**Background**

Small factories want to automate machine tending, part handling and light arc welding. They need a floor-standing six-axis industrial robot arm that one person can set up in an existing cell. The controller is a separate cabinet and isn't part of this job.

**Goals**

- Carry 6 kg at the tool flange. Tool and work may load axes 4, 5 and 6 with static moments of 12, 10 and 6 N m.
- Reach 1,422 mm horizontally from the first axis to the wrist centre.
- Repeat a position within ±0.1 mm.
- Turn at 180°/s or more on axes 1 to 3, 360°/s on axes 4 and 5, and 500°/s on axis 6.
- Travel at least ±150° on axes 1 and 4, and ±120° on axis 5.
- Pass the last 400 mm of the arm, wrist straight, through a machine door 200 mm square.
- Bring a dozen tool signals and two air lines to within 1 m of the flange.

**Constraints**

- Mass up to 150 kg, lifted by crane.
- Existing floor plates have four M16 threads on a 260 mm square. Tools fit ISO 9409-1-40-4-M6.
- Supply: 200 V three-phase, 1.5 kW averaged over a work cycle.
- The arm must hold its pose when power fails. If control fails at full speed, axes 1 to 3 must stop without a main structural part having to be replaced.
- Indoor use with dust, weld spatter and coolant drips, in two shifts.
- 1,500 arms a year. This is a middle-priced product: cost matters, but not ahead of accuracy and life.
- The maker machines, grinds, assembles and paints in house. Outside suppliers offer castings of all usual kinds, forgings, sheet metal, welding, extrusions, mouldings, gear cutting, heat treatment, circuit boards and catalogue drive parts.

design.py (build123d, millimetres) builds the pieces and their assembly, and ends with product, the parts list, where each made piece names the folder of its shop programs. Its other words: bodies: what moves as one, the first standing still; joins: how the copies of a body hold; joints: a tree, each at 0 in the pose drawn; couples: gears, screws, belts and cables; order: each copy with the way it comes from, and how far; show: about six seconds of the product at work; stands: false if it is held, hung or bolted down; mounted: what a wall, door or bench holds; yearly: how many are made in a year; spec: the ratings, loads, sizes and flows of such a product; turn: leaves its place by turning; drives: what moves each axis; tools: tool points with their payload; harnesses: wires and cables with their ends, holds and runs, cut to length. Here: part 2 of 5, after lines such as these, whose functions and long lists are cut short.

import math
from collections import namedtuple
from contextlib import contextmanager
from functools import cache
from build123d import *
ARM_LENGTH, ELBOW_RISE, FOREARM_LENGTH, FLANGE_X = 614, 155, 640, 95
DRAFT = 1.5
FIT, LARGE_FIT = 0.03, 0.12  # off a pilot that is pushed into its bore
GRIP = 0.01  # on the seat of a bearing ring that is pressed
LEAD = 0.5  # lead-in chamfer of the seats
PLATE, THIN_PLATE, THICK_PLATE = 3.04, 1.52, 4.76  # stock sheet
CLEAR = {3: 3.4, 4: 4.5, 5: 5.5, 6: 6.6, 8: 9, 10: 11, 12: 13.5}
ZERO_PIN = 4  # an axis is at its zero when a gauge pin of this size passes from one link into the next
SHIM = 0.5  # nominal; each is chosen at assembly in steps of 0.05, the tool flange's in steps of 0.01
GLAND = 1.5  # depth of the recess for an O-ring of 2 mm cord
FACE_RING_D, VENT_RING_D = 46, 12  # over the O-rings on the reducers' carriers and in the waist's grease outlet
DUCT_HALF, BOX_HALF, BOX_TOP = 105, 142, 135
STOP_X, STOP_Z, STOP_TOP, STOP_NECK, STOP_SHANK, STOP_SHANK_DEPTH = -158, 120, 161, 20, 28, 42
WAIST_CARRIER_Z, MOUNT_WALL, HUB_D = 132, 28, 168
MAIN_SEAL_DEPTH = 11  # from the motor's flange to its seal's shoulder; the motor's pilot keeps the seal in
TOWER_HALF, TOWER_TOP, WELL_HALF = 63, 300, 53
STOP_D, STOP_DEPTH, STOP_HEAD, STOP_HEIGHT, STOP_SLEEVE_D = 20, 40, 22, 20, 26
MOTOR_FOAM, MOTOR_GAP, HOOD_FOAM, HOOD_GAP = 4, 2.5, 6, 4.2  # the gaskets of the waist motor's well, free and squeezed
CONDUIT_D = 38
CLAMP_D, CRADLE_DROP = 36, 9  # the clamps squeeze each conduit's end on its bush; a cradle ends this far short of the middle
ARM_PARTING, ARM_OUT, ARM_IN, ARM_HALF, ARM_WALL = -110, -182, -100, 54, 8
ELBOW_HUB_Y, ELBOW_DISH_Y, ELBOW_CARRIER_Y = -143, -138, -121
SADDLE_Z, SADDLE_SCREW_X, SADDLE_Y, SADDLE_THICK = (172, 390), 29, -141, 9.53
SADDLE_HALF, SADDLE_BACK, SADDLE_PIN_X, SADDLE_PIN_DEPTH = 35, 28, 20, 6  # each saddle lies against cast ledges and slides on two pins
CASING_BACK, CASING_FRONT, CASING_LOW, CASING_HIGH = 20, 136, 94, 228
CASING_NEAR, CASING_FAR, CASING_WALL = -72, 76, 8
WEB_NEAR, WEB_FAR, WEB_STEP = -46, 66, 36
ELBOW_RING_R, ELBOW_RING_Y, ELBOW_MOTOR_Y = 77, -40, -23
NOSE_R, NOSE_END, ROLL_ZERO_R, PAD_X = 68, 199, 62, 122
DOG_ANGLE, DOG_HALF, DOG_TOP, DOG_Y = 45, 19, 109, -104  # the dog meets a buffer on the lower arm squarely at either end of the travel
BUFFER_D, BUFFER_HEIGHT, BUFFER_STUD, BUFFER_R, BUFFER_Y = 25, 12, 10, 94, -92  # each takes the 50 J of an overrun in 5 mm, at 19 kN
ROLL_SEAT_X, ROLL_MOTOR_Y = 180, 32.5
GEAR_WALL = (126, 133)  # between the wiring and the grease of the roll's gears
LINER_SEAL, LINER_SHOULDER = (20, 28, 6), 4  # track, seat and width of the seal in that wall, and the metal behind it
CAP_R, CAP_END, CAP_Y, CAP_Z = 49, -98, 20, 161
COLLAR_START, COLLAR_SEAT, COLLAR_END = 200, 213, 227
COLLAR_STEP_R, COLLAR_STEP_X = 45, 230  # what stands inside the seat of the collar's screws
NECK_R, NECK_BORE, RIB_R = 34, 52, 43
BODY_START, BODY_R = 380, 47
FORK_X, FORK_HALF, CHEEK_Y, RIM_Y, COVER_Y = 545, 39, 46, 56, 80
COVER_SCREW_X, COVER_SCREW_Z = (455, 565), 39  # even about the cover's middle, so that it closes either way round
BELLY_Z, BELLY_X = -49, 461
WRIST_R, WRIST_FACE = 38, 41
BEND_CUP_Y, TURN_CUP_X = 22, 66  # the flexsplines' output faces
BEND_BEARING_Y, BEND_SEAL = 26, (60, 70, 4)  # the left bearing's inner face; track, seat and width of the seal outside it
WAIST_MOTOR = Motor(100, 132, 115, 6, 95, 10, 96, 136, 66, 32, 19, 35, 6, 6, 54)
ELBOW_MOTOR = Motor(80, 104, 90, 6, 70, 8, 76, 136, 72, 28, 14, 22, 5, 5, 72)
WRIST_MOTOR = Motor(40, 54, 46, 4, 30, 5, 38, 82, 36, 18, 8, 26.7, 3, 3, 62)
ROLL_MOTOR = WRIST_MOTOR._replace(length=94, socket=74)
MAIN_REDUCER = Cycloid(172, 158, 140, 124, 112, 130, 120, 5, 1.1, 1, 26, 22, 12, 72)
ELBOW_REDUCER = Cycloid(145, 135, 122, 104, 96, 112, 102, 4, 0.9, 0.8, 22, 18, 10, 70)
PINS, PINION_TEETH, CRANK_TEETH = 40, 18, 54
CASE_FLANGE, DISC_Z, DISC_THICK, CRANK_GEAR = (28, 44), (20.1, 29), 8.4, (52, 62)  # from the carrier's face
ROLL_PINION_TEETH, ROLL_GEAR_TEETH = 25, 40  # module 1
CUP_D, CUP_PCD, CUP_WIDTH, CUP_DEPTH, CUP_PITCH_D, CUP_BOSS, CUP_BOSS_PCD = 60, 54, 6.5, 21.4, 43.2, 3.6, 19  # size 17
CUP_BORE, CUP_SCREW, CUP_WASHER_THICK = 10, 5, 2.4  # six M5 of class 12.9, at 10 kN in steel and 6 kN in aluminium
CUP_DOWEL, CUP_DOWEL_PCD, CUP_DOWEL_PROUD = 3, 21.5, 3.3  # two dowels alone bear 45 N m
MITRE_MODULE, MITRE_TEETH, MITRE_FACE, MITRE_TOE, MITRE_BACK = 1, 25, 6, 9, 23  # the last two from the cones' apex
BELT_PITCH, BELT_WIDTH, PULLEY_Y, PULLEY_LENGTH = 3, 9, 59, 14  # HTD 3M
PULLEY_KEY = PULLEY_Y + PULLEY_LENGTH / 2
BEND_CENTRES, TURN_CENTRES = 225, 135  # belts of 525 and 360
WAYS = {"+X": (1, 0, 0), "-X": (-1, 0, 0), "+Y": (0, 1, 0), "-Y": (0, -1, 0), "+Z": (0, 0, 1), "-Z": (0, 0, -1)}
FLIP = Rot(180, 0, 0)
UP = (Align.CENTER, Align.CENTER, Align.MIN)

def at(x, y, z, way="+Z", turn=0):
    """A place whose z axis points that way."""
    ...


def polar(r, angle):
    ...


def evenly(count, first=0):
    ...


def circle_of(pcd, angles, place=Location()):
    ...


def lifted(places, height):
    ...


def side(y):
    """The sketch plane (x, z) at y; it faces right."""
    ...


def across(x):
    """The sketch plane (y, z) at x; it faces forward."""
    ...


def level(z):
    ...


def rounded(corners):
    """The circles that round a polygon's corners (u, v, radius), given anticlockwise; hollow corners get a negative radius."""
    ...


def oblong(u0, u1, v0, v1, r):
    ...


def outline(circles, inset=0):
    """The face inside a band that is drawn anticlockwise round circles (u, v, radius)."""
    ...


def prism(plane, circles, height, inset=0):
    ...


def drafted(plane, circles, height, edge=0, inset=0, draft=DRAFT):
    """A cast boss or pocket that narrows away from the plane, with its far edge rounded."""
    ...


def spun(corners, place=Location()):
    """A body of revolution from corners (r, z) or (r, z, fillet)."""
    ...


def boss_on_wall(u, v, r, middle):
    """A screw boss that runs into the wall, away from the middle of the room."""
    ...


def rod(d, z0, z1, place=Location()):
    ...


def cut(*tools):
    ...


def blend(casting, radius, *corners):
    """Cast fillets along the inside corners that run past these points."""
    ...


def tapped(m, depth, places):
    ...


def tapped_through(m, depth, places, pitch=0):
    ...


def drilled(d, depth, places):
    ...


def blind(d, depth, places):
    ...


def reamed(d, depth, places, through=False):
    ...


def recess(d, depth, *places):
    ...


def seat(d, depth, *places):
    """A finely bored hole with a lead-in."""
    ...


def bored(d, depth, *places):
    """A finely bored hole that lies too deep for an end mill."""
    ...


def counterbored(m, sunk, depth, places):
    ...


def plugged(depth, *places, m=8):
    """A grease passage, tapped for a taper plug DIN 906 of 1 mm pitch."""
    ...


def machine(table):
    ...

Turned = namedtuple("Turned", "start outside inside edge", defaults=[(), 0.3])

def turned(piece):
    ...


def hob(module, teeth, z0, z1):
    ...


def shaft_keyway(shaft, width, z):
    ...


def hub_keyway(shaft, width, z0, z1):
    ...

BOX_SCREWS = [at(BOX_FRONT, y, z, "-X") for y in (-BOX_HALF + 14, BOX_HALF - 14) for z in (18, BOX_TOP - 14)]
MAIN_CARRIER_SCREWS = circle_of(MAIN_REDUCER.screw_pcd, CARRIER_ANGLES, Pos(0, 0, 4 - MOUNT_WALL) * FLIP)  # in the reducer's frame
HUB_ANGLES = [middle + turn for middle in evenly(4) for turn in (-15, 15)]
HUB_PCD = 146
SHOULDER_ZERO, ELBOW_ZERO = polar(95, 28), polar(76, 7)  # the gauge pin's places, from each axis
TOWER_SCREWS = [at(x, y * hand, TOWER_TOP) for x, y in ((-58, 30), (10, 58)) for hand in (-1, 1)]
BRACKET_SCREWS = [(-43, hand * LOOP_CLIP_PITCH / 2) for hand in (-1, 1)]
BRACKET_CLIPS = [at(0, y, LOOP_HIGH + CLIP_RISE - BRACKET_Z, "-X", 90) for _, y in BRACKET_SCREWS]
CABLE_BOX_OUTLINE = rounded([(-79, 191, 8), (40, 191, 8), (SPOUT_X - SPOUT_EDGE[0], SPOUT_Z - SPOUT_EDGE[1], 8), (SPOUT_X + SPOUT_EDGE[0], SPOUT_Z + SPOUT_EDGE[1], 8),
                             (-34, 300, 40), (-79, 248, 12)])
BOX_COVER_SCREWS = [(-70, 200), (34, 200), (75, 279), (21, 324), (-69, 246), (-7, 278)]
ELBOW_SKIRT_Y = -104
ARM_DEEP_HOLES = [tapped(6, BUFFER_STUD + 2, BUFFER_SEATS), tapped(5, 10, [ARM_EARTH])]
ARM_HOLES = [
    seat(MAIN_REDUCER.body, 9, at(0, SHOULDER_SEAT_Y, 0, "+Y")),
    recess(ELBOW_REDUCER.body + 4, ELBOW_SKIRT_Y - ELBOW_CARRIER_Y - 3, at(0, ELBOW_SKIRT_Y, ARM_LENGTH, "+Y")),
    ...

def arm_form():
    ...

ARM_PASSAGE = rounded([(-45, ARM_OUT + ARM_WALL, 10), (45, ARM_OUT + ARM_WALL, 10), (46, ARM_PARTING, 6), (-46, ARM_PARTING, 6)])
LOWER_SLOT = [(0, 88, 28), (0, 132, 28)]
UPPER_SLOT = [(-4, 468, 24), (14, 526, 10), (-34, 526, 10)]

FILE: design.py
@cache
def arm_room():
    """The harness passage, with a slot and a cradle for each conduit."""
    with BuildPart() as room:
        ends = oblong(-42, 42, ARM_PARTING - 14, ARM_PARTING, 6), oblong(-42, 30, -148, ARM_PARTING, 8)
        loft([level(z) * outline(section) for z, section in ((52, ends[0]), (96, ARM_PASSAGE), (428, ARM_PASSAGE), (518, ends[1]))], ruled=True)
        for z, inward in zip(SADDLE_Z, (1, -1)):
            cut(prism(side(SADDLE_Y - CRADLE_DROP), oblong(-ARM_HALF, ARM_HALF, z - 7, z + 7, 1), 40) - rod(CLAMP_D, 0, ARM_LENGTH, Pos(0, SADDLE_Y)))
            ledge = z + inward * (SADDLE_THICK / 2 + 4.7)
            cut(*[prism(side(ARM_IN), [(x, ledge, 4), (2 * x, ledge, 4)], ARM_IN - ARM_OUT) for x in (-SADDLE_SCREW_X, SADDLE_SCREW_X)])
        add(prism(side(ARM_OUT - 20), LOWER_SLOT, -80))
        add(prism(side(ARM_OUT - 20), UPPER_SLOT, -80))
    return room.part


def make_lower_arm():
    with BuildPart() as arm:
        add(arm_form())
        cut(arm_room())
        cut(rod(2 * ELBOW_RING_R, ELBOW_SKIRT_Y, ARM_IN + 5, at(0, 0, ARM_LENGTH, "+Y")))  # clears the reducer's screws
        machine(ARM_HOLES + ARM_DEEP_HOLES)
    return arm.part


# ================================================================ elbow housing
ELBOW_SEAT_Y = ELBOW_CARRIER_Y + CASE_FLANGE[1]
ELBOW_CASE_ANGLES = evenly(16, 180 / 16)
ELBOW_CASE_SCREWS = circle_of(ELBOW_REDUCER.pcd, ELBOW_CASE_ANGLES, at(0, ELBOW_SEAT_Y, 0, "-Y"))
ELBOW_FACE = at(0, ELBOW_MOTOR_Y, 0, "+Y")
ROLL_AXIS = at(0, 0, ELBOW_RISE, "+X")
QUILL_AXIS = at(0, ROLL_MOTOR_Y, ELBOW_RISE, "+X")
ROLL_SCREWS = circle_of(84, evenly(12), ROLL_AXIS * Pos(0, 0, ROLL_SEAT_X))
LINER_BOSS_X = GEAR_WALL[1] - LINER_SEAL[2] - LINER_SHOULDER
QUILL_SEAT_X, QUILL_SCREW_Z = CASING_BACK + CASING_WALL, 26
QUILL_FLANGE, QUILL_PILOT, QUILL_D = 62, 32, 30
QUILL_SEAT = at(QUILL_SEAT_X, ROLL_MOTOR_Y, ELBOW_RISE, "-X")
CAP_EARS = [(40, -40), (40, 40), (-40, 40), (-40, -40)]
CAP_SCREWS = [at(CASING_BACK, CAP_Y + y, CAP_Z + z, "-X") for y, z in CAP_EARS]
ELBOW_COVER_SCREWS = [(CASING_BACK + 11, CASING_LOW + 11), (CASING_FRONT - 10, CASING_LOW + 11), (CASING_FRONT - 10, CASING_HIGH - 11), (CASING_BACK + 11, CASING_HIGH - 23)]
ELBOW_WINDOW = rounded([(x, z, 20) for x, z in ELBOW_COVER_SCREWS])
ELBOW_BAY = rounded([(-100, -90, 10), (125, -90, 10), (125, WEB_STEP, 4), (70, WEB_STEP, 10), (48, 62, 14), (-100, 62, 4)])
ELBOW_OUTLET = at(88, 26, WEB_STEP, "-Z")
ELBOW_DRAIN = at(0, -62, 1 - ELBOW_RING_R, "-Z")
PLUG_SPOT = 13  # spot face round a grease plug
ROLL_GREASE = [at(150, 64.5 * WAYS[way][1], ELBOW_RISE, way) for way in ("-Y", "+Y")]  # the gear room's inlet
ROLL_LEADS = at(CASING_BACK, -10, 142, "-X")
CASING_CLIP = at(60, 5, ELBOW_RISE - 12, "-Y", 90)  # holds the wrist's wires on the roll axis
ELBOW_HOLES = [
    seat(ELBOW_REDUCER.body, 9, at(0, ELBOW_SEAT_Y, 0, "-Y")),
    tapped(6, 16, ELBOW_CASE_SCREWS),
    tapped(4, 9, [at(x, CASING_NEAR, z, "-Y") for x, z in ELBOW_COVER_SCREWS]),
    seat(ELBOW_MOTOR.pilot, 4, ELBOW_FACE),
    seat(35, 8, ELBOW_FACE * Pos(0, 0, -4)),
    recess(28, 21, ELBOW_FACE * Pos(0, 0, -12)),
    tapped(6, 14, circle_of(ELBOW_MOTOR.pcd, evenly(4, 45), ELBOW_FACE)),
    seat(100, 7, ROLL_AXIS * Pos(0, 0, NOSE_END)),
    recess(97, NOSE_END - 7 - ROLL_SEAT_X, ROLL_AXIS * Pos(0, 0, NOSE_END - 7)),
    seat(74, 16, ROLL_AXIS * Pos(0, 0, ROLL_SEAT_X)),
    tapped(3, 9, ROLL_SCREWS),
    seat(*LINER_SEAL[1:], ROLL_AXIS * Pos(0, 0, GEAR_WALL[1])),
    recess(LINER_SEAL[0] + 2, LINER_SHOULDER + 1, ROLL_AXIS * Pos(0, 0, LINER_BOSS_X + LINER_SHOULDER)),
    reamed(ZERO_PIN, 6, [ROLL_AXIS * Pos(ROLL_ZERO_R, 0, NOSE_END)]),
    reamed(ZERO_PIN, 6, [at(ELBOW_ZERO[0], ELBOW_SEAT_Y, ELBOW_ZERO[1], "-Y")]),
    recess(QUILL_FLANGE + 1, CASING_WALL, QUILL_SEAT * Pos(0, 0, CASING_WALL)),
    seat(QUILL_PILOT, CASING_WALL + 1, QUILL_SEAT),
    bored(QUILL_D, GEAR_WALL[1] - GEAR_WALL[0] + 1, QUILL_SEAT * Pos(0, 0, QUILL_SEAT_X - GEAR_WALL[0])),
    drilled(16, CASING_WALL + 1, [ROLL_LEADS]),
    tapped_through(4, CASING_WALL, CAP_SCREWS + [QUILL_SEAT * Pos(0, z) for z in (-QUILL_SCREW_Z, QUILL_SCREW_Z)]),
    recess(PLUG_SPOT, 4, *lifted(ROLL_GREASE, 4)),
    tapped_through(8, 13, ROLL_GREASE, 1),
    drilled(16, 44, [ELBOW_OUTLET * Pos(0, 0, 2)]),
    recess(PLUG_SPOT, 3, ELBOW_DRAIN * Pos(0, 0, 2)),
    *plugged(22, ELBOW_DRAIN * Pos(0, 0, -1)),
    tapped(6, 8, [at(PAD_X, y, CASING_HIGH + 6) for y in (-22, 22)]),  # accessory pad
    tapped_through(5, 10, [CASING_CLIP]),
]


def elbow_motor_bay():
    """What is left open round the elbow motor, on the far side of the web."""
    with BuildPart() as bay:
        add(prism(side(ELBOW_RING_Y), ELBOW_BAY, -125))
        cut(drafted(side(ELBOW_RING_Y), [(0, 0, 56)], ELBOW_RING_Y - ELBOW_MOTOR_Y))
    return bay.part


def casing_side(back, inset, r):
    """The gear casing from the side; its roof falls toward the back."""
    front, low, high = CASING_FRONT - inset, CASING_LOW + inset, CASING_HIGH - inset
    return rounded([(back, low, r), (front, low, r), (front, high, r), (70, high, 60), (back, high - (70 - back) / 4, r)])


@cache
def elbow_form():
    casing = casing_side(CASING_BACK - 16, 0, 12)
    web = rounded([(58, -20, 10), (176, 120, 10), (34, 120, 10), (-58, 36, 10)])
    with BuildPart() as form:
        add(drafted(side(0), casing, -CASING_NEAR, edge=3))
        add(drafted(side(0), casing, -CASING_FAR, edge=6))
        split(bisect_by=across(CASING_BACK), keep=Keep.TOP)
        shoulders = [(CASING_FRONT - 12, 69, 63, 14), (180, 64, 62, 48)]  # x, half width, half height, corner
        loft([across(x) * outline(rounded([(w, ELBOW_RISE - h, r), (w, ELBOW_RISE + h, r), (0, ELBOW_RISE + h + 2, 200), (-w, ELBOW_RISE + h, r),
                                           (-w, ELBOW_RISE - h, r), (0, ELBOW_RISE - h - 2, 200)])) for x, w, h, r in shoulders], ruled=True)
        add(spun([(0, 164), (NOSE_R - 8, 164), (NOSE_R, 176, 6), (NOSE_R, NOSE_END), (0, NOSE_END)], ROLL_AXIS * Rot(0, 0, 90)))
        add(drafted(side(0), web, -WEB_NEAR, edge=5))
        add(drafted(side(0), web, -WEB_FAR, edge=5))
        add(drafted(side(0), [(0, 0, ELBOW_RING_R + 1.5)], -ELBOW_SEAT_Y))
        dog_plane, dog = Plane(at(0, 0, 0, "-Y", DOG_ANGLE)), oblong(ELBOW_RING_R - 1.5, DOG_TOP, -DOG_HALF, DOG_HALF, 3)
        add(drafted(dog_plane, dog, -DOG_Y, edge=2, inset=BUFFER_Y * math.tan(math.radians(DRAFT))))
        cut(drafted(side(DOG_Y - 1), [(*polar(BUFFER_R - 1, DOG_ANGLE), 9)], -4, edge=2, draft=10))  # sink in its end
        blend(form, 4, (CASING_FRONT - 2, -68, ELBOW_RISE))
        for hand in (-1, 1):
            add(drafted(side(0), oblong(PAD_X - 13, PAD_X + 13, CASING_HIGH - 30, CASING_HIGH + 30, 12.5), 34 * hand, edge=11))  # accessory pad with round ends
            add(drafted(side(0), oblong(183, NOSE_END - 1.5, ELBOW_RISE + NOSE_R - 8, ELBOW_RISE + NOSE_R + 3, 2), 12 * hand, edge=1))  # pad on the nose
        split(bisect_by=level(CASING_HIGH + 6), keep=Keep.BOTTOM)
        cut(drafted(side(ELBOW_SEAT_Y - 6), [(0, 0, 57)], -28, edge=4))  # grease room
        blend(form, 6, (81, WEB_NEAR, 76))
        add(drafted(dog_plane, rounded([(58, -42, 4), (92, -DOG_HALF, 4), (92, DOG_HALF, 4), (58, 42, 4)]), -ELBOW_SEAT_Y - 1.5))  # gussets from the ring to the dog
        add(drafted(side(0), [(*ELBOW_ZERO, 8)], -ELBOW_SEAT_Y))  # zero lug
        add(drafted(side(0), [(*polar(ELBOW_RING_R - 2, -39), 8)], 56, edge=3))  # boss on the ring
    return form.part


@cache
def elbow_room():
    """The wiring room behind the side cover, with the pocket in the web."""
    inner, wall = casing_side(CASING_BACK + CASING_WALL, CASING_WALL, 6), GEAR_WALL[0]
    x, y, z = CASING_CLIP.position
    with BuildPart() as room:
        add(drafted(side(-54), inner, -54 - CASING_FAR + CASING_WALL, edge=5, draft=0))
        add(prism(side(-50), ELBOW_WINDOW, 50))
        add(prism(side(WEB_NEAR + 9), rounded([(34, 71, 5), (120, 71, 5), (152, 110, 5), (34, 110, 5)]), WEB_NEAR - WEB_FAR + 18))
        split(bisect_by=across(wall), keep=Keep.BOTTOM)
        add(spun([(0, wall), (QUILL_D / 2 + 1, wall), (QUILL_D / 2 - 1, wall + 3), (0, wall + 3)], QUILL_AXIS))  # lead-in for the quill's O-ring
        cut(rod(QUILL_FLANGE + 10, -CASING_WALL, CASING_WALL, QUILL_SEAT), prism(side(y), oblong(CASING_BACK, x + 8, z - 8, z + 7, 4), -10))  # bosses for quill and clip
        cut(drafted(across(wall), [(0, ELBOW_RISE, LINER_SEAL[1] / 2 + 2)], LINER_BOSS_X - wall, edge=1))  # boss behind the liner's seal
    return room.part


def roll_gear_room():
    return spun([(0, GEAR_WALL[1]), (54, GEAR_WALL[1], 4), (52, 165, 6), (34, 165), (34, NOSE_END + 30), (0, NOSE_END + 30)], ROLL_AXIS * Rot(0, 0, 90))


def make_elbow_housing():
    with BuildPart() as housing:
        add(elbow_form())
        cut(elbow_motor_bay(), elbow_room(), roll_gear_room())
        machine(ELBOW_HOLES)
    return housing.part


CAP_FLANGE = [(u, v, 11) for u, v in CAP_EARS]
CAP_LENGTH, CAP_FLANGE_THICK = CASING_BACK - CAP_END, 5
CAP_STEP_Z, CAP_STEP = CAP_LENGTH - 26, 2  # the end is a size smaller
ELBOW_CAP_HOLES = [drilled(CLEAR[4], CAP_FLANGE_THICK, [at(x, y, 0, "-Z") for x, y in CAP_EARS])]


def cap_dome(inset, low):
    foot, step, top = (CAP_R + 0.5 - inset - z * math.tan(math.radians(DRAFT)) for z in (low, CAP_STEP_Z, CAP_LENGTH))
    return spun([(0, low), (foot, low), (step, CAP_STEP_Z - inset / 2, 1.5), (step - CAP_STEP, CAP_STEP_Z + CAP_STEP - inset / 2, 1.5),
                 (top - CAP_STEP, CAP_LENGTH - inset, 12 - inset), (0, CAP_LENGTH - inset)])


def elbow_cap_room(stock=0):
    return cap_dome(4, -stock)


def elbow_cap_form(stock=0):
    with BuildPart() as form:
        add(drafted(level(-stock), CAP_FLANGE, CAP_FLANGE_THICK + stock))
        add(cap_dome(0, 0))
        cut(elbow_cap_room(stock))
    return form.part


def make_elbow_cap():
    with BuildPart() as cap:
        add(elbow_cap_form())
        machine(ELBOW_CAP_HOLES)
    return cap.part


# ================================================================ forearm
COLLAR_ANGLES = [middle + turn for middle in evenly(4, 45) for turn in (-13, 13)]
COLLAR_PCD, ROLL_FLANGE_D = 102, 114
BODY_OUTLINE = [(BODY_START, 0, BODY_R), (FOREARM_LENGTH, 0, BODY_R)]
MOTOR_X = {"+Y": FOREARM_LENGTH - BEND_CENTRES, "-Y": FOREARM_LENGTH - TURN_CENTRES}
PLATE_SCREWS = [(x, z) for x in (-12, 12) for z in (-30, 30)]
BELT_SLACK, BELT_TAKE_UP = 5.5, 3  # a wrist motor slides forward until its belt passes the pulley's flange, and back to tension it
TENSION_X, TENSION_SCREW_Z = 36, 7
CHEEK_PCD = 73
BELLY_SCREWS = [(x, y) for x in (-66, 0, 66) for y in (-30, 30)]
TIE_X, TIE_Z = 462, -25  # the wrist's wires are tied to a bar over the hand hole
BEND_ZERO = polar(CHEEK_PCD / 2, 30)  # in the right cheek, under the cover


def cheek(way, x, z=0):
    return at(x, CHEEK_Y * WAYS[way][1], z, way)


def cheek_holes(way):
    thick, x = CHEEK_Y - FORK_HALF, MOTOR_X[way]
    return [seat(65, thick, cheek(way, FOREARM_LENGTH)),
            tapped_through(3, thick, circle_of(CHEEK_PCD, evenly(6), cheek(way, FOREARM_LENGTH))),
            tapped_through(4, thick, [cheek(way, x + u, z) for u, z in PLATE_SCREWS]),
            tapped(3, thick + 1.5, [cheek(way, x + TENSION_X, z) for z in (-TENSION_SCREW_Z, TENSION_SCREW_Z)]),
            reamed(8 - FIT, thick, [cheek(way, TIE_X, TIE_Z)], through=True),
            tapped(4, 8.5, lifted([cheek(way, u, z) for u in COVER_SCREW_X for z in (-COVER_SCREW_Z, COVER_SCREW_Z)], RIM_Y - CHEEK_Y))]


FOREARM_HOLES = [
    seat(ROLL_FLANGE_D, COLLAR_SEAT - COLLAR_START, at(COLLAR_START, 0, 0, "-X")),
    drilled(CLEAR[6], COLLAR_END - COLLAR_SEAT, circle_of(COLLAR_PCD, COLLAR_ANGLES, at(COLLAR_SEAT, 0, 0, "-X"))),
    reamed(6, 8, circle_of(COLLAR_PCD, [0], at(COLLAR_SEAT, 0, 0, "-X"))),
    reamed(ZERO_PIN, COLLAR_END - COLLAR_START, [at(COLLAR_START, ROLL_ZERO_R, 0, "-X")], through=True),
    reamed(ZERO_PIN, CHEEK_Y - FORK_HALF, [cheek("-Y", FOREARM_LENGTH) * Pos(*BEND_ZERO)], through=True),
    *cheek_holes("+Y"), *cheek_holes("-Y"),
    tapped_through(4, 8, [at(BELLY_X + x, y, BELLY_Z, "-Z") for x, y in BELLY_SCREWS]),
]


def belt_bay():
    """The pocket under each cover, which passes round the four screw bosses."""
    r, z = BODY_R - 6, COVER_SCREW_Z
    low = [circle for x in COVER_SCREW_X for circle in ((x - 12, 6 - r, 6), (x, -z, -5.5), (x + 12, 6 - r, 6))]
    return [(BODY_START, 0, r), *low, (FOREARM_LENGTH, 0, r), *[(x, -v, radius) for x, v, radius in low[::-1]]]


@cache
def forearm_form():
    axis = at(0, 0, 0, "+X", 90)
    with BuildPart() as form:
        for hand in (-1, 1):
            add(drafted(side(0), BODY_OUTLINE, RIM_Y * hand, inset=-0.5))
        add(drafted(level(-40), oblong(BELLY_X - 82, BELLY_X + 82, -38, 38, 8), BELLY_Z + 40))
        add(spun([(0, COLLAR_START), (NOSE_R, COLLAR_START), (NOSE_R, COLLAR_END, 4), (COLLAR_STEP_R, COLLAR_END), (COLLAR_STEP_R, COLLAR_STEP_X - LEAD),
                  (COLLAR_STEP_R - LEAD, COLLAR_STEP_X), (NECK_R, COLLAR_STEP_X + 1.5, 5), (NECK_R, BODY_START), (0, BODY_START)], axis))
        ribs = [circle for angle in evenly(4)
                for circle in ((*polar(NECK_R + 5.2, angle - 26), -5), (*polar(RIB_R - 12, angle), 12), (*polar(NECK_R + 5.2, angle + 26), -5), (0, 0, NECK_R))]
        add(prism(across(COLLAR_END), ribs, BODY_START - COLLAR_END))
        blend(form, 4, (BODY_START - BODY_R, -RIB_R, 0))
    return form.part


def motor_window(x):
    return oblong(x - 33, x + WRIST_MOTOR.flange / 2 + BELT_SLACK + 2, -23, 23, 5)


FORK_GAP = oblong(FORK_X, FOREARM_LENGTH + 66, -FORK_HALF, FORK_HALF, 10)


def fork_gap(stock=0):
    return prism(level(-60), FORK_GAP, 120, stock)


@cache
def forearm_room():
    """The neck's bore, the motor bay, its windows and the hand hole below."""
    with BuildPart() as room:
        add(rod(NECK_BORE, COLLAR_START - 30, BODY_START, at(0, 0, 0, "+X")))
        add(prism(side(FORK_HALF), [(BODY_START, 0, BODY_R - 6), (FORK_X - 14, -35, 6), (FORK_X - 14, 35, 6)], 2 * FORK_HALF))
        for x in MOTOR_X.values():
            add(prism(side(COVER_Y), motor_window(x), 2 * COVER_Y))
        add(prism(level(-30), oblong(BELLY_X - 68, BELLY_X + 68, -23, 23, 8), -45))
    return room.part


def make_forearm():
    with BuildPart() as forearm:
        add(forearm_form())
        cut(forearm_room(), fork_gap())
        for hand in (-1, 1):
            cut(prism(side(CHEEK_Y * hand), belt_bay(), -20 * hand))
        machine(FOREARM_HOLES)
    return forearm.part


COVER_HEIGHT, COVER_PANEL, COVER_SEAT = COVER_Y - RIM_Y, 3, 7
COVER_SCREWS = [at(x, z, COVER_SEAT) for x in COVER_SCREW_X for z in (-COVER_SCREW_Z, COVER_SCREW_Z)]
FOREARM_COVER_HOLES = counterbored(4, COVER_HEIGHT - COVER_SEAT, COVER_HEIGHT, lifted(COVER_SCREWS, COVER_HEIGHT - COVER_SEAT))


def cover_dome(inset, low, top):
    """A rim, a broad bevel and a flat crown with a raised panel."""
    crown = top - COVER_PANEL
    with BuildPart() as dome:
        loft([level(z) * outline(BODY_OUTLINE, inset + step) for z, step in ((low, 0), (crown - 13, 0.4), (crown, 12))], ruled=True)
        heights = dome.edges().filter_by(Plane.XY).group_by(Axis.Z)
        fillet(heights[1] + heights[2], 6)
        add(drafted(level(crown), BODY_OUTLINE, COVER_PANEL, edge=2, inset=inset + 16, draft=30))
    return dome.part


def forearm_cover_room(stock=0):
    with BuildPart() as room:
        add(cover_dome(6, -stock, COVER_HEIGHT - 3.5))
        for x, y, _ in (place.position for place in COVER_SCREWS):
            cut(drafted(level(-stock), boss_on_wall(x, y, 5.6, (x, 0)), COVER_HEIGHT + stock, draft=-2))
    return room.part


def forearm_cover_form(stock=0):
    with BuildPart() as form:
        add(cover_dome(2, -stock, COVER_HEIGHT))
        cut(forearm_cover_room(stock))
    return form.part


def make_forearm_cover():
    with BuildPart() as cover:
        add(forearm_cover_form())
        machine(FOREARM_COVER_HOLES)
    return cover.part


# ================================================================ wrist body
GEAR_BORE, TRUNNION_PCD, NOSE_PCD = 37, 43.5, 78
CARRIER_SEAT_X, GEAR_ROOM_X, GEAR_ROOM_Y = 35, 12, 14  # the last two: the floors of the bores for the mitre gears
WRIST_GREASE = [at(6, BEND_CUP_Y - 1, WRIST_R - 0.5), at(21, 0, WRIST_R - 0.5)]  # the outlets of bend and turn
BEND_SEAL_Y = WRIST_R - BEND_SEAL[2]


def cup_dowels(place, hand=1):
    """Hand is -1 where the cup is seen from behind."""
    return circle_of(CUP_DOWEL_PCD, evenly(2, 60 * hand), place)


WRIST_HOLES = [
    seat(*BEND_SEAL[1:], at(0, WRIST_R, 0, "+Y")),
    seat(65 - GRIP, BEND_SEAL_Y - BEND_BEARING_Y, at(0, BEND_SEAL_Y, 0, "+Y")),
    recess(60, 0.5, at(0, BEND_BEARING_Y, 0, "+Y")),
    recess(46, BEND_BEARING_Y - 0.5 - BEND_CUP_Y, at(0, BEND_BEARING_Y - 0.5, 0, "+Y")),
    reamed(CUP_DOWEL, 5, cup_dowels(at(0, BEND_CUP_Y, 0, "+Y"))),  # blind, so that no dowel can drop among the mitre gears
    seat(CUP_BORE, 6, at(0, BEND_CUP_Y, 0, "+Y")),
    drilled(8.5, BEND_CUP_Y - 6 - GEAR_ROOM_Y, [at(0, BEND_CUP_Y - 6, 0, "+Y")]),
    tapped_through(CUP_SCREW, BEND_CUP_Y - GEAR_ROOM_Y, circle_of(CUP_BOSS_PCD, evenly(6, 30), at(0, BEND_CUP_Y, 0, "+Y"))),
    seat(GEAR_BORE, WRIST_R + GEAR_ROOM_Y, at(0, -WRIST_R, 0, "-Y")),
    tapped(3, 7, circle_of(TRUNNION_PCD, evenly(6, 30), at(0, -WRIST_R, 0, "-Y"))),
    reamed(ZERO_PIN, 4, [at(0, -WRIST_R, 0, "-Y") * Pos(*BEND_ZERO)]),
    seat(CUP_D, WRIST_FACE - CARRIER_SEAT_X, at(WRIST_FACE, 0, 0, "+X")),
    seat(GEAR_BORE, CARRIER_SEAT_X - GEAR_ROOM_X, at(CARRIER_SEAT_X, 0, 0, "+X")),
    tapped(3, 7.5, circle_of(CUP_PCD, evenly(6, 30), at(CARRIER_SEAT_X, 0, 0, "+X"))),
    tapped(4, 8.5, circle_of(NOSE_PCD, evenly(4, 45), at(WRIST_FACE, 0, 0, "+X"))),
    recess(9, 2, *lifted(WRIST_GREASE, 2)),
    tapped(6, 7, WRIST_GREASE),
    recess(5, 20, *WRIST_GREASE),
]


def wrist_body_form(stock=0):
    with BuildPart() as form:
        for hand in (-1, 1):
            add(drafted(side(0), [(0, 0, WRIST_R + 1), (60, 0, WRIST_R + 1)], (WRIST_R + stock) * hand))
        add(spun([(0, -50), (60, -50), (60, 10), (46, 33, 10), (46, WRIST_FACE), (0, WRIST_FACE)], at(0, 0, 0, "+X", 90)), mode=Mode.INTERSECT)
    return form.part


def make_wrist_body():
    with BuildPart() as body:
        add(wrist_body_form())
        machine(WRIST_HOLES)
    return body.part


# ================================================================ flat pieces
# A laser-cut plate: its outline, its windows (each a band of circles) and its tapped holes.
Flat = namedtuple("Flat", "thick outline windows holes", defaults=[()])


def round_holes(d, points):
    return [[(u, v, d / 2)] for u, v in points]


def flat_taps(m, thick, points, pitch=0):
    return tapped_through(m, thick, [at(u, v, thick) for u, v in points], pitch)


def plate(flat):
    with BuildPart() as sheet:
        add(prism(Plane.XY, flat.outline, flat.thick))
        cut(*[prism(Plane.XY, window, flat.thick) for window in flat.windows])
        machine(flat.holes)
    return sheet.part


# A strip with a lip that is bent down at the origin: length and lip are measured to the inside corner; the bend's radius is the thickness.
Bent = namedtuple("Bent", "thick length half corner lip angle windows holes", defaults=[()])


def bent_plate(bent):
    t = bent.thick
    (x, z), (dx, dz) = polar(bent.lip, -bent.angle), polar(t, 90 - bent.angle)
    knee = (t * math.tan(math.radians(bent.angle / 2)), t)
    with BuildPart() as sheet:
        with BuildSketch(Plane.XZ) as section:
            Polygon((-bent.length, 0), (0, 0), (x, z), (x + dx, z + dz), knee, (-bent.length, t), align=None)
            for corner, radius in (((0, 0), t), (knee, 2 * t)):
                fillet(section.vertices().sort_by_distance((*corner, 0))[0], radius)
        extrude(amount=bent.half, both=True)
        fillet(sheet.edges().filter_by(lambda edge: math.isclose(edge.length, t, abs_tol=0.001)), bent.corner)
        cut(*[prism(Plane.XY, window, t) for window in bent.windows])
        machine(bent.holes)
    return sheet.part


# The base's rear plate, as (y, z)
POWER_SOCKET, SIGNAL_SOCKET, USER_SOCKET = (-70, 98), (4, 104), (-70, 34)  # three unlike shells: no plug fits another's socket
AIR_PORTS, GREASE_PORT = [(-8, 38), (16, 38)], (-8, 64)
SOCKET_SCREWS = [(u, v) for u in (-41.5, 41.5) for v in (-16, 16)]  # bulkhead housing 10 B, EN 175301-801
BOARD_AT, BOARD_SIZE, BOARD_THICK, BOARD_STANDOFF = (76, 88), (80, 58), 1.6, 12
BOARD_SCREWS = [(u * (BOARD_SIZE[0] / 2 - 4.5), v * (BOARD_SIZE[1] / 2 - 4.5)) for u in (-1, 1) for v in (-1, 1)]
HATCH_AT, HATCH_SCREWS, HATCH_CLIP = (76, 46), [(-39, 0), (39, 0)], (0, -23)
HATCH_WINDOW = rounded([(HATCH_AT[0] + u, HATCH_AT[1] + v, 4) for u, v in ((-36, -32), (36, -32), (28, 32), (-28, 32))])  # the board's two battery sockets look out of it
PLATE_EARTH, SCREEN_EARTH = (-30, 22), (20, 66)
CONNECTOR_PLATE = Flat(THICK_PLATE, oblong(2 - BOX_HALF, BOX_HALF - 2, 6, BOX_TOP - 2, 6),
                       [*round_holes(CLEAR[6], [(place.position.Y, place.position.Z) for place in BOX_SCREWS]),
                        oblong(POWER_SOCKET[0] - 32.5, POWER_SOCKET[0] + 32.5, POWER_SOCKET[1] - 17.5, POWER_SOCKET[1] + 17.5, 3), HATCH_WINDOW],
                       [flat_taps(4, THICK_PLATE, [(u + du, v + dv) for (u, v), pattern in ((POWER_SOCKET, SOCKET_SCREWS), (HATCH_AT, HATCH_SCREWS)) for du, dv in pattern]),
                        flat_taps(3, THICK_PLATE, [(BOARD_AT[0] + u, BOARD_AT[1] + v) for u, v in BOARD_SCREWS]), flat_taps(5, THICK_PLATE, [PLATE_EARTH, SCREEN_EARTH]),
                        flat_taps(12, THICK_PLATE, [*AIR_PORTS, GREASE_PORT], 1), flat_taps(20, THICK_PLATE, [USER_SOCKET], 1), flat_taps(20, THICK_PLATE, [SIGNAL_SOCKET], 1.5)])
BATTERY_HATCH = Flat(THICK_PLATE, oblong(-45, 45, -36, 36, 5), round_holes(CLEAR[4], HATCH_SCREWS), [flat_taps(5, THICK_PLATE, [HATCH_CLIP])])
COVER_HALF, COVER_SPACER_D = TOWER_HALF + 2, 6
COVER_BACK = [(58, COVER_HALF, 12), (-COVER_HALF, COVER_HALF, 24), (-COVER_HALF, -COVER_HALF, 24)]
TOWER_POINTS = [(place.position.X, place.position.Y) for place in TOWER_SCREWS]
MOTOR_COVER = Flat(THIN_PLATE, rounded([(WELL_HALF, -COVER_HALF, 4), (WELL_HALF, 44, 2), (58, 44, 2), *COVER_BACK]),
                   round_holes(WAIST_MOTOR.cap + 3, [(0, 0)]) + round_holes(CLEAR[4], TOWER_POINTS))
# Both gaskets are drawn at their free size. The motor's is stretched round the encoder's cap, and its front edge presses on the leg
MOTOR_GASKET_CORNERS = [(57, -COVER_HALF, 2), (55.2, 0, 200), *COVER_BACK]
MOTOR_GASKET = Flat(MOTOR_FOAM, rounded(MOTOR_GASKET_CORNERS), round_holes(WAIST_MOTOR.cap - 2, [(0, 0)]) + round_holes(COVER_SPACER_D, TOWER_POINTS))
HOOD_GASKET_CORNERS = [(-36, 0, 1), (-22, 0, 1), (-22, 58, 4), (22, 58, 4), (22, 0, 1), (36, 0, 1), (36, 69, 8), (-36, 69, 8)]  # round the window for the plugs
HOOD_GASKET = Flat(HOOD_FOAM, rounded(HOOD_GASKET_CORNERS), [])
ELBOW_INLET, ELBOW_SOCKET, ELBOW_AIR = (82, 142), (68, 198), [(106, 200), (116, 178)]
CRADLE_SCREWS, CRADLE_FOOT = [(-17, -22), (17, -22)], -30  # from the conduit's middle
ELBOW_COVER = Flat(PLATE, casing_side(CASING_BACK + 3, 4, 8),
                   round_holes(CONDUIT_D + 0.5, [ELBOW_INLET]) + round_holes(CLEAR[4], ELBOW_COVER_SCREWS + [(ELBOW_INLET[0] + u, ELBOW_INLET[1] + v) for u, v in CRADLE_SCREWS]),
                   [flat_taps(12, PLATE, ELBOW_AIR, 1), flat_taps(20, PLATE, [ELBOW_SOCKET], 1)])
BELLY_HALF = 83
BELLY_HOLES = [(x - BELLY_HALF, y) for x, y in BELLY_SCREWS]
BELLY_PLATE = Bent(PLATE, 2 * BELLY_HALF, 37, 8, 20, 12, round_holes(CLEAR[4], BELLY_HOLES))  # its tail runs up to the neck
WRIST_MOTOR_SCREWS = [polar(WRIST_MOTOR.pcd / 2, angle) for angle in evenly(2, 45)]
MOTOR_PLATE_END = 25
MOTOR_PLATE = Flat(THICK_PLATE, oblong(-MOTOR_PLATE_END, MOTOR_PLATE_END, -37.5, 37.5, 4),
                   round_holes(WRIST_MOTOR.pilot + 0.4, [(0, 0)]) + [[(x - BELT_SLACK, z, 2.4), (x + BELT_TAKE_UP, z, 2.4)] for x, z in PLATE_SCREWS],
                   [flat_taps(4, THICK_PLATE, WRIST_MOTOR_SCREWS)])

BEARING_RETAINER = Flat(PLATE, [(0, 0, 40.5)],
                        round_holes(60, [(0, 0)]) + round_holes(CLEAR[3], [polar(CHEEK_PCD / 2, a) for a in evenly(6)]) + round_holes(CLEAR[ZERO_PIN], [BEND_ZERO]))
ENCODER_BOARD = Flat(BOARD_THICK, oblong(-BOARD_SIZE[0] / 2, BOARD_SIZE[0] / 2, -BOARD_SIZE[1] / 2, BOARD_SIZE[1] / 2, 2), round_holes(3.2, BOARD_SCREWS))
CLAMP_BORE = (0, 0, -CLAMP_D / 2)
CONDUIT_SADDLE = Flat(SADDLE_THICK, [(-15, 8, 20), (-33, 2 - CRADLE_DROP, 2), (-20, 2 - CRADLE_DROP, 2), CLAMP_BORE, (20, 2 - CRADLE_DROP, 2), (33, 2 - CRADLE_DROP, 2), (15, 8, 20)],
                      [], [tapped(5, 12, [at(u, -CRADLE_DROP, SADDLE_THICK / 2, "-Y") for u in (-SADDLE_SCREW_X, SADDLE_SCREW_X)]),
                           blind(6.4, SADDLE_PIN_DEPTH + 2, [at(u, SADDLE_BACK, SADDLE_THICK / 2, "+Y") for u in (-SADDLE_PIN_X, SADDLE_PIN_X)])])
INLET_SCREWS = [at(u, CRADLE_FOOT, SADDLE_THICK / 2, "-Y") for u in (-SADDLE_SCREW_X, SADDLE_SCREW_X)]
CRADLE_FRAME = rounded([(-37, -CRADLE_DROP, 2), (-37, CRADLE_FOOT, 2), (49, CRADLE_FOOT, 2), (49, 20, 2), (37.5, 20, 2), (37.5, -CRADLE_DROP, 2)])  # an upright guards the saddle
INLET_CRADLE = Flat(SADDLE_THICK, [*CRADLE_FRAME, (17, -CRADLE_DROP - 2, 2), CLAMP_BORE, (-17, -CRADLE_DROP - 2, 2)],
                    [], [drilled(CLEAR[5], -CRADLE_DROP - CRADLE_FOOT, INLET_SCREWS), flat_taps(4, SADDLE_THICK, CRADLE_SCREWS)])
LOOP_BRACKET = Bent(THICK_PLATE, 52, 17, 4, 23, 90, round_holes(CLEAR[5], BRACKET_SCREWS),
                    [tapped_through(5, THICK_PLATE, [place * FLIP for place in lifted(BRACKET_CLIPS, -THICK_PLATE)])])


def make_connector_plate():
    return plate(CONNECTOR_PLATE)


def make_battery_hatch():
    return plate(BATTERY_HATCH)


def make_motor_cover():
    return plate(MOTOR_COVER)


def make_motor_gasket():
    return plate(MOTOR_GASKET)


def make_hood_gasket():
    return plate(HOOD_GASKET)


CABLE_BOX_COVER = Flat(PLATE, CABLE_BOX_OUTLINE, round_holes(CLEAR[4], BOX_COVER_SCREWS))


def make_cable_box_cover():
    return plate(CABLE_BOX_COVER)


def make_elbow_cover():
    return plate(ELBOW_COVER)


def make_belly_plate():
    return bent_plate(BELLY_PLATE)


def make_motor_plate():
    return plate(MOTOR_PLATE)


def make_bearing_retainer():
    return plate(BEARING_RETAINER)


def make_encoder_board():
    return plate(ENCODER_BOARD)


def make_conduit_saddle():
    return plate(CONDUIT_SADDLE)


def make_inlet_cradle():
    return plate(INLET_CRADLE)


def make_loop_bracket():
    return bent_plate(LOOP_BRACKET)


TENSION_BLOCK, TENSION_HEIGHT = (8, 22, 8), 3.2
TENSION_HOLES = [drilled(CLEAR[3], TENSION_BLOCK[2], [at(0, y, TENSION_BLOCK[2]) for y in (-TENSION_SCREW_Z, TENSION_SCREW_Z)]),
                 tapped_through(3, TENSION_BLOCK[0], [at(TENSION_BLOCK[0] / 2, 0, TENSION_HEIGHT, "+X")])]


def make_tension_block():
    with BuildPart() as block:
        Box(*TENSION_BLOCK, align=UP)
        machine(TENSION_HOLES)
    return block.part


# ================================================================ turned pieces
def lathe_piece(piece, holes=(), *cuts):
    with BuildPart() as part:
        add(turned(piece))
        cut(*cuts)
        machine(holes)
    return part.part


STOP_PIN = Turned(-STOP_DEPTH, [(STOP_D + FIT, 0), (STOP_HEAD, STOP_HEIGHT)], (), LEAD)


def make_stop_pin():
    return lathe_piece(STOP_PIN)


STOP_CONE = 3.5
WAIST_STOP_PIN = Turned(STOP_Z - STOP_TOP, [(STOP_NECK, -STOP_CONE), (STOP_SHANK - FIT, STOP_SHANK_DEPTH, STOP_CONE, STOP_CONE)], (), LEAD)  # measured down from the seat's mouth


def make_waist_stop_pin():
    return lathe_piece(WAIST_STOP_PIN)


WAIST_HUB = Turned(-MOUNT_WALL, [(HUB_D - LARGE_FIT, 3)],
                   [(WAIST_MOTOR.pilot, 4 - MOUNT_WALL), (47, MAIN_SEAL_DEPTH - MOUNT_WALL), (34, -GLAND), (FACE_RING_D, 0), (MAIN_REDUCER.output, 3)], LEAD)
HUB_CROSS_HOLE, HUB_VENT = at(-HUB_D / 2, 0, -7, "-X"), at(-HUB_PCD / 2, 0, -MOUNT_WALL, "-Z")  # air and spent grease leave the bore this way
HUB_PASSAGE = plugged(HUB_D / 2 - 16.5, HUB_CROSS_HOLE)
HUB_SCREWS = circle_of(HUB_PCD, HUB_ANGLES, Pos(0, 0, 3))
WAIST_HUB_HOLES = [*counterbored(12, 13, MOUNT_WALL - 4, MAIN_CARRIER_SCREWS), *counterbored(8, 9, MOUNT_WALL + 3, HUB_SCREWS),
                   tapped(6, 12, circle_of(WAIST_MOTOR.pcd, evenly(4, 45), at(0, 0, -MOUNT_WALL, "-Z"))),
                   reamed(6, 8, circle_of(HUB_PCD, [0], at(0, 0, -MOUNT_WALL, "-Z"))),
                   recess(VENT_RING_D, GLAND, HUB_VENT), drilled(4, MOUNT_WALL - 7, [HUB_VENT * Pos(2.2, 0)]), *HUB_PASSAGE]


def make_waist_hub():
    return lathe_piece(WAIST_HUB, WAIST_HUB_HOLES)


# The input pinions are measured from their motor's flange; each seats on the shaft's end, and its hub stays clear of the motor's pilot.
MAIN_PINION = Turned(6, [(30, 42), (15.2, 79), (MAIN_REDUCER.module * (PINION_TEETH + 2), 91)], [(19, 31), (25.4, 35), (CLEAR[6], 91)])
ELBOW_PINION = Turned(4.5, [(22, 24), (12.1, 37), (ELBOW_REDUCER.module * (PINION_TEETH + 2), 47)], [(14, 19), (19, 22), (CLEAR[5], 47)])


def input_pinion(piece, reducer, motor):
    with BuildPart() as pinion:
        add(turned(piece))
        cut(hub_keyway(motor.shaft, motor.key, piece.start, piece.inside[0][1]))
        hob(reducer.module, PINION_TEETH, piece.outside[-2][1], piece.outside[-1][1])
    return pinion.part


def make_main_pinion():
    return input_pinion(MAIN_PINION, MAIN_REDUCER, WAIST_MOTOR)


def make_elbow_pinion():
    return input_pinion(ELBOW_PINION, ELBOW_REDUCER, ELBOW_MOTOR)


# The roll drive is measured from the elbow axis.
ROLL_INPUT_X, ROLL_OUTPUT_X = ROLL_SEAT_X - 31.5, ROLL_SEAT_X + 19
SEAL_TRACK, SEAL_SEAT, SEAL_WIDTH = 12, 22, 4  # the lip seals on the three fast shafts
QUILL_BEARINGS, QUILL_SEAL_X, QUILL_RING_X = (63.5, 125), 130.5, 130
COUPLING_LENGTH, ROLL_PINION_KEY = 28, 57.5
QUILL_END = QUILL_SEAL_X + SEAL_WIDTH
ROLL_QUILL = Turned(CASING_BACK, [(QUILL_FLANGE, QUILL_SEAT_X), (QUILL_PILOT - FIT, QUILL_SEAT_X + 7), (QUILL_D - FIT, QUILL_RING_X - 1.5),
                                  (QUILL_D - 2 * GLAND, QUILL_RING_X + 1.5), (QUILL_D - FIT, QUILL_END)],
                    [(ROLL_MOTOR.pilot, CASING_BACK + 3.5), (22, QUILL_BEARINGS[0]), (19 - GRIP, QUILL_BEARINGS[0] + 6), (16, QUILL_BEARINGS[1]),
                     (19 - GRIP, QUILL_SEAL_X), (SEAL_SEAT, QUILL_END)])
QUILL_SCREWS = [at(0, z, CASING_BACK, "-Z") for z in (-QUILL_SCREW_Z, QUILL_SCREW_Z)]
ROLL_QUILL_HOLES = [drilled(CLEAR[4], CASING_WALL, QUILL_SCREWS),
                    tapped_through(4, CASING_WALL, [at(x, y, CASING_BACK, "-Z") for x, y in WRIST_MOTOR_SCREWS]),
                    drilled(9, 6, [at(QUILL_D / 2, 0, x, "+X") for x in (40.5, ROLL_PINION_KEY)])]  # to the coupling's screws
ROLL_PINION = Turned(51.3, [(8, QUILL_BEARINGS[0] + 6), (9.8, QUILL_BEARINGS[1]), (10, QUILL_BEARINGS[1] + 5), (SEAL_TRACK, 137.5), (ROLL_PINION_TEETH + 2, 147.5)])
ROLL_GEAR = Turned(138.5, [(ROLL_GEAR_TEETH + 2, 146.5), (37.2, ROLL_INPUT_X + 2)], [(21, ROLL_INPUT_X), (34, ROLL_INPUT_X + 2)])
ROLL_GEAR_SCREWS = circle_of(27.5, evenly(6), at(0, 0, ROLL_GEAR.start, "-Z"))
ROLL_GEAR_HOLES = [drilled(CLEAR[3], ROLL_INPUT_X - ROLL_GEAR.start, ROLL_GEAR_SCREWS)]
ROLL_OUTPUT_PCD, LINER_SEAT, LINER_SEAT_X = 46, 22, ROLL_OUTPUT_X + 2.5
ROLL_FLANGE = Turned(NOSE_END - 7, [(80, COLLAR_START, 0.5, 1.2), (ROLL_FLANGE_D - LARGE_FIT, COLLAR_SEAT)],
                     [(75.5, ROLL_OUTPUT_X), (28, LINER_SEAT_X), (LINER_SEAT, COLLAR_SEAT)])
ROLL_FLANGE_SCREWS = circle_of(ROLL_OUTPUT_PCD, evenly(8), Pos(0, 0, COLLAR_SEAT))
# Two dowels in the reducer centre the flange, one in a hole and one in a radial slot; they enter before its skirt reaches the seal
ROLL_DOWEL_ANGLE, ROLL_DOWEL_PROUD, ROLL_DOWEL_HOLE, ROLL_SLOT_PLAY = 22.5, 8, 6.02, 0.25
ROLL_DOWEL_DEPTH = ROLL_DOWEL_PROUD + 0.5  # hole and slot are blind, and shut the dowels in
ROLL_DOWELS = circle_of(ROLL_OUTPUT_PCD, evenly(2, ROLL_DOWEL_ANGLE))
ROLL_SLOT = [(*polar(ROLL_OUTPUT_PCD / 2 + hand * ROLL_SLOT_PLAY, ROLL_DOWEL_ANGLE), ROLL_DOWEL_HOLE / 2) for hand in (-1, 1)]
ROLL_FLANGE_HOLES = [*counterbored(4, 5, COLLAR_SEAT - ROLL_OUTPUT_X, ROLL_FLANGE_SCREWS),
                     tapped_through(6, COLLAR_SEAT - COLLAR_START, circle_of(COLLAR_PCD, COLLAR_ANGLES, Pos(0, 0, COLLAR_SEAT))),
                     reamed(6, 8.5, circle_of(COLLAR_PCD, [0], Pos(0, 0, COLLAR_SEAT))),
                     reamed(ROLL_DOWEL_HOLE, ROLL_DOWEL_DEPTH, [ROLL_DOWELS[1] * at(0, 0, ROLL_OUTPUT_X, "-Z")])]
CABLE_LINER = Turned(LINER_BOSS_X - 1, [(LINER_SEAL[0], LINER_SEAT_X, 1, 3), (LINER_SEAT + 0.04, COLLAR_SEAT), (26, COLLAR_SEAT + 3)],  # seal track, press seat, collar
                     [(16, COLLAR_SEAT + 3)], LEAD)


def flats(width, z0, z1, angles):
    return [Solid.make_box(30, 100, z1 - z0, Plane((width / 2, -50, z0))).rotate(Axis.Z, angle) for angle in angles]


def make_roll_quill():
    return lathe_piece(ROLL_QUILL, ROLL_QUILL_HOLES)


def make_roll_pinion():
    with BuildPart() as pinion:
        add(turned(ROLL_PINION))
        hob(1, ROLL_PINION_TEETH, ROLL_PINION.outside[-2][1], ROLL_PINION.outside[-1][1])
        cut(shaft_keyway(8, 3, ROLL_PINION_KEY))
    return pinion.part


def make_roll_gear():
    with BuildPart() as gear:
        add(turned(ROLL_GEAR))
        hob(1, ROLL_GEAR_TEETH, ROLL_GEAR.start, ROLL_GEAR.outside[0][1])
        machine(ROLL_GEAR_HOLES)
    return gear.part


def make_roll_flange():
    with BuildPart() as flange:
        add(turned(ROLL_FLANGE))
        machine(ROLL_FLANGE_HOLES)
        cut(prism(level(ROLL_OUTPUT_X), ROLL_SLOT, ROLL_DOWEL_DEPTH))
    return flange.part


def make_cable_liner():
    return lathe_piece(CABLE_LINER)


# The wrist's pieces are measured from the wrist centre.
BEND_SPLINE_Y, TURN_SPLINE_X = BEND_CUP_Y + CUP_DEPTH, TURN_CUP_X - CUP_DEPTH
SHAFT_END = PULLEY_Y + PULLEY_LENGTH - 0.3
SEAL_SLEEVE = Turned(PULLEY_Y - SEAL_WIDTH, [(SEAL_TRACK, PULLEY_Y)], [(8, PULLEY_Y)])  # a hard track for the lip, between bearing and pulley
WRIST_SEAL_Y = SEAL_SLEEVE.start + 0.8
SEAL_BOSS_Y = WRIST_SEAL_Y + SEAL_WIDTH
BEND_SLEEVE = Turned(BEND_BEARING_Y, [(50, BEND_BEARING_Y + 7 + SHIM), (BEND_SEAL[0], FORK_HALF, 0.5, 0.9), (65 - FIT, CHEEK_Y), (80, 52)], [(45, BEND_SPLINE_Y), (CUP_D, 52)])
SLEEVE_SCREWS = circle_of(CHEEK_PCD, evenly(6), Pos(0, 0, 52))
BEND_SLEEVE_HOLES = [drilled(CLEAR[3], 52 - CHEEK_Y, SLEEVE_SCREWS), tapped(3, 5.2, circle_of(CUP_PCD, evenly(6, 30), Pos(0, 0, BEND_SPLINE_Y)))]
BEND_CAP_TOP = 55.5
BEND_CAP = Turned(BEND_SPLINE_Y + CUP_WIDTH, [(CUP_D - FIT, BEND_CAP_TOP), (28, SEAL_BOSS_Y)],
                  [(46, BEND_CAP_TOP - 5), (16, SEAL_SLEEVE.start), (13.5, WRIST_SEAL_Y), (SEAL_SEAT, SEAL_BOSS_Y)])
BEND_CAP_SCREWS = circle_of(CUP_PCD, evenly(6, 30), Pos(0, 0, BEND_CAP_TOP))
BEND_GREASE = Pos(22, 0, BEND_CAP_TOP)  # the bend's inlet, over the teeth; its plug tightens on a collar with its tip 1 inside the cap
BEND_CAP_HOLES = [drilled(CLEAR[3], BEND_CAP_TOP - BEND_CAP.start, BEND_CAP_SCREWS), tapped_through(6, BEND_CAP_TOP - BEND_CAP.start, [BEND_GREASE])]
BEND_SHAFT = Turned(BEND_CUP_Y - 6, [(5, BEND_CUP_Y - 2), (6.4, 35), (11, BEND_SPLINE_Y - 5 - SHIM), (8, SHAFT_END)])
BEND_SHAFT_KEYS = [BEND_SPLINE_Y + 1, PULLEY_KEY]
CUP_WASHER = Turned(-CUP_BOSS - 1.8, [(CUP_BORE - FIT, 0), (28, CUP_WASHER_THICK)], [(7.5, CUP_WASHER_THICK)], 0.4)  # its spigot centres the cup
CUP_WASHER_SCREWS = circle_of(CUP_BOSS_PCD, evenly(6, 30), Pos(0, 0, CUP_WASHER_THICK))
CUP_WASHER_HOLES = [drilled(CLEAR[CUP_SCREW], CUP_WASHER_THICK, CUP_WASHER_SCREWS)]
MITRE_BEARING, MITRE_KEY = MITRE_BACK + SHIM, 17  # the shim behind each gear sets the mesh
CROSS_BEARING_Y, TURN_BEARING_X = SEAL_SLEEVE.start - 6, 32  # the shafts' second bearings
CROSS_SHAFT = Turned(MITRE_TOE + 0.3, [(8, MITRE_BEARING + 6), (11, CROSS_BEARING_Y), (8, SHAFT_END)])
TURN_SHAFT = Turned(MITRE_TOE + 0.3, [(8, MITRE_BEARING + 6), (11, TURN_BEARING_X), (8, TURN_SPLINE_X + 4.7)])
CROSS_SHAFT_KEYS, TURN_SHAFT_KEYS = [MITRE_KEY, PULLEY_KEY], [MITRE_KEY, TURN_SPLINE_X - 1]
TRUNNION = Turned(MITRE_BEARING, [(GEAR_BORE - FIT, WRIST_R), (54, FORK_HALF), (50 + GRIP, CHEEK_Y), (30, SEAL_BOSS_Y)],
                  [(19 - GRIP, MITRE_BEARING + 6), (16, CROSS_BEARING_Y), (19 - GRIP, WRIST_SEAL_Y), (SEAL_SEAT, SEAL_BOSS_Y)])
TRUNNION_SCREWS = circle_of(TRUNNION_PCD, evenly(6, 30), Pos(0, 0, CHEEK_Y))
TRUNNION_HOLES = [drilled(CLEAR[3], CHEEK_Y - WRIST_R, TRUNNION_SCREWS)]
GEAR_CARRIER = Turned(MITRE_BEARING, [(GEAR_BORE - FIT, CARRIER_SEAT_X), (CUP_D - 0.4, TURN_SPLINE_X - CUP_WIDTH)],
                      [(19 - GRIP, MITRE_BEARING + 6), (16, TURN_BEARING_X), (19 - GRIP, 37.4), (46, TURN_SPLINE_X - CUP_WIDTH)])
CARRIER_TOP = Pos(0, 0, TURN_SPLINE_X - CUP_WIDTH)
GEAR_CARRIER_HOLES = [drilled(CLEAR[3], TURN_SPLINE_X - CUP_WIDTH - CARRIER_SEAT_X, circle_of(CUP_PCD, evenly(6, 30), CARRIER_TOP)),
                      drilled(4, TURN_SPLINE_X - CUP_WIDTH - MITRE_BEARING, circle_of(28, evenly(2), CARRIER_TOP))]  # grease passes on to the mitre gears
FLANGE_BEARING_X = TURN_CUP_X + 3
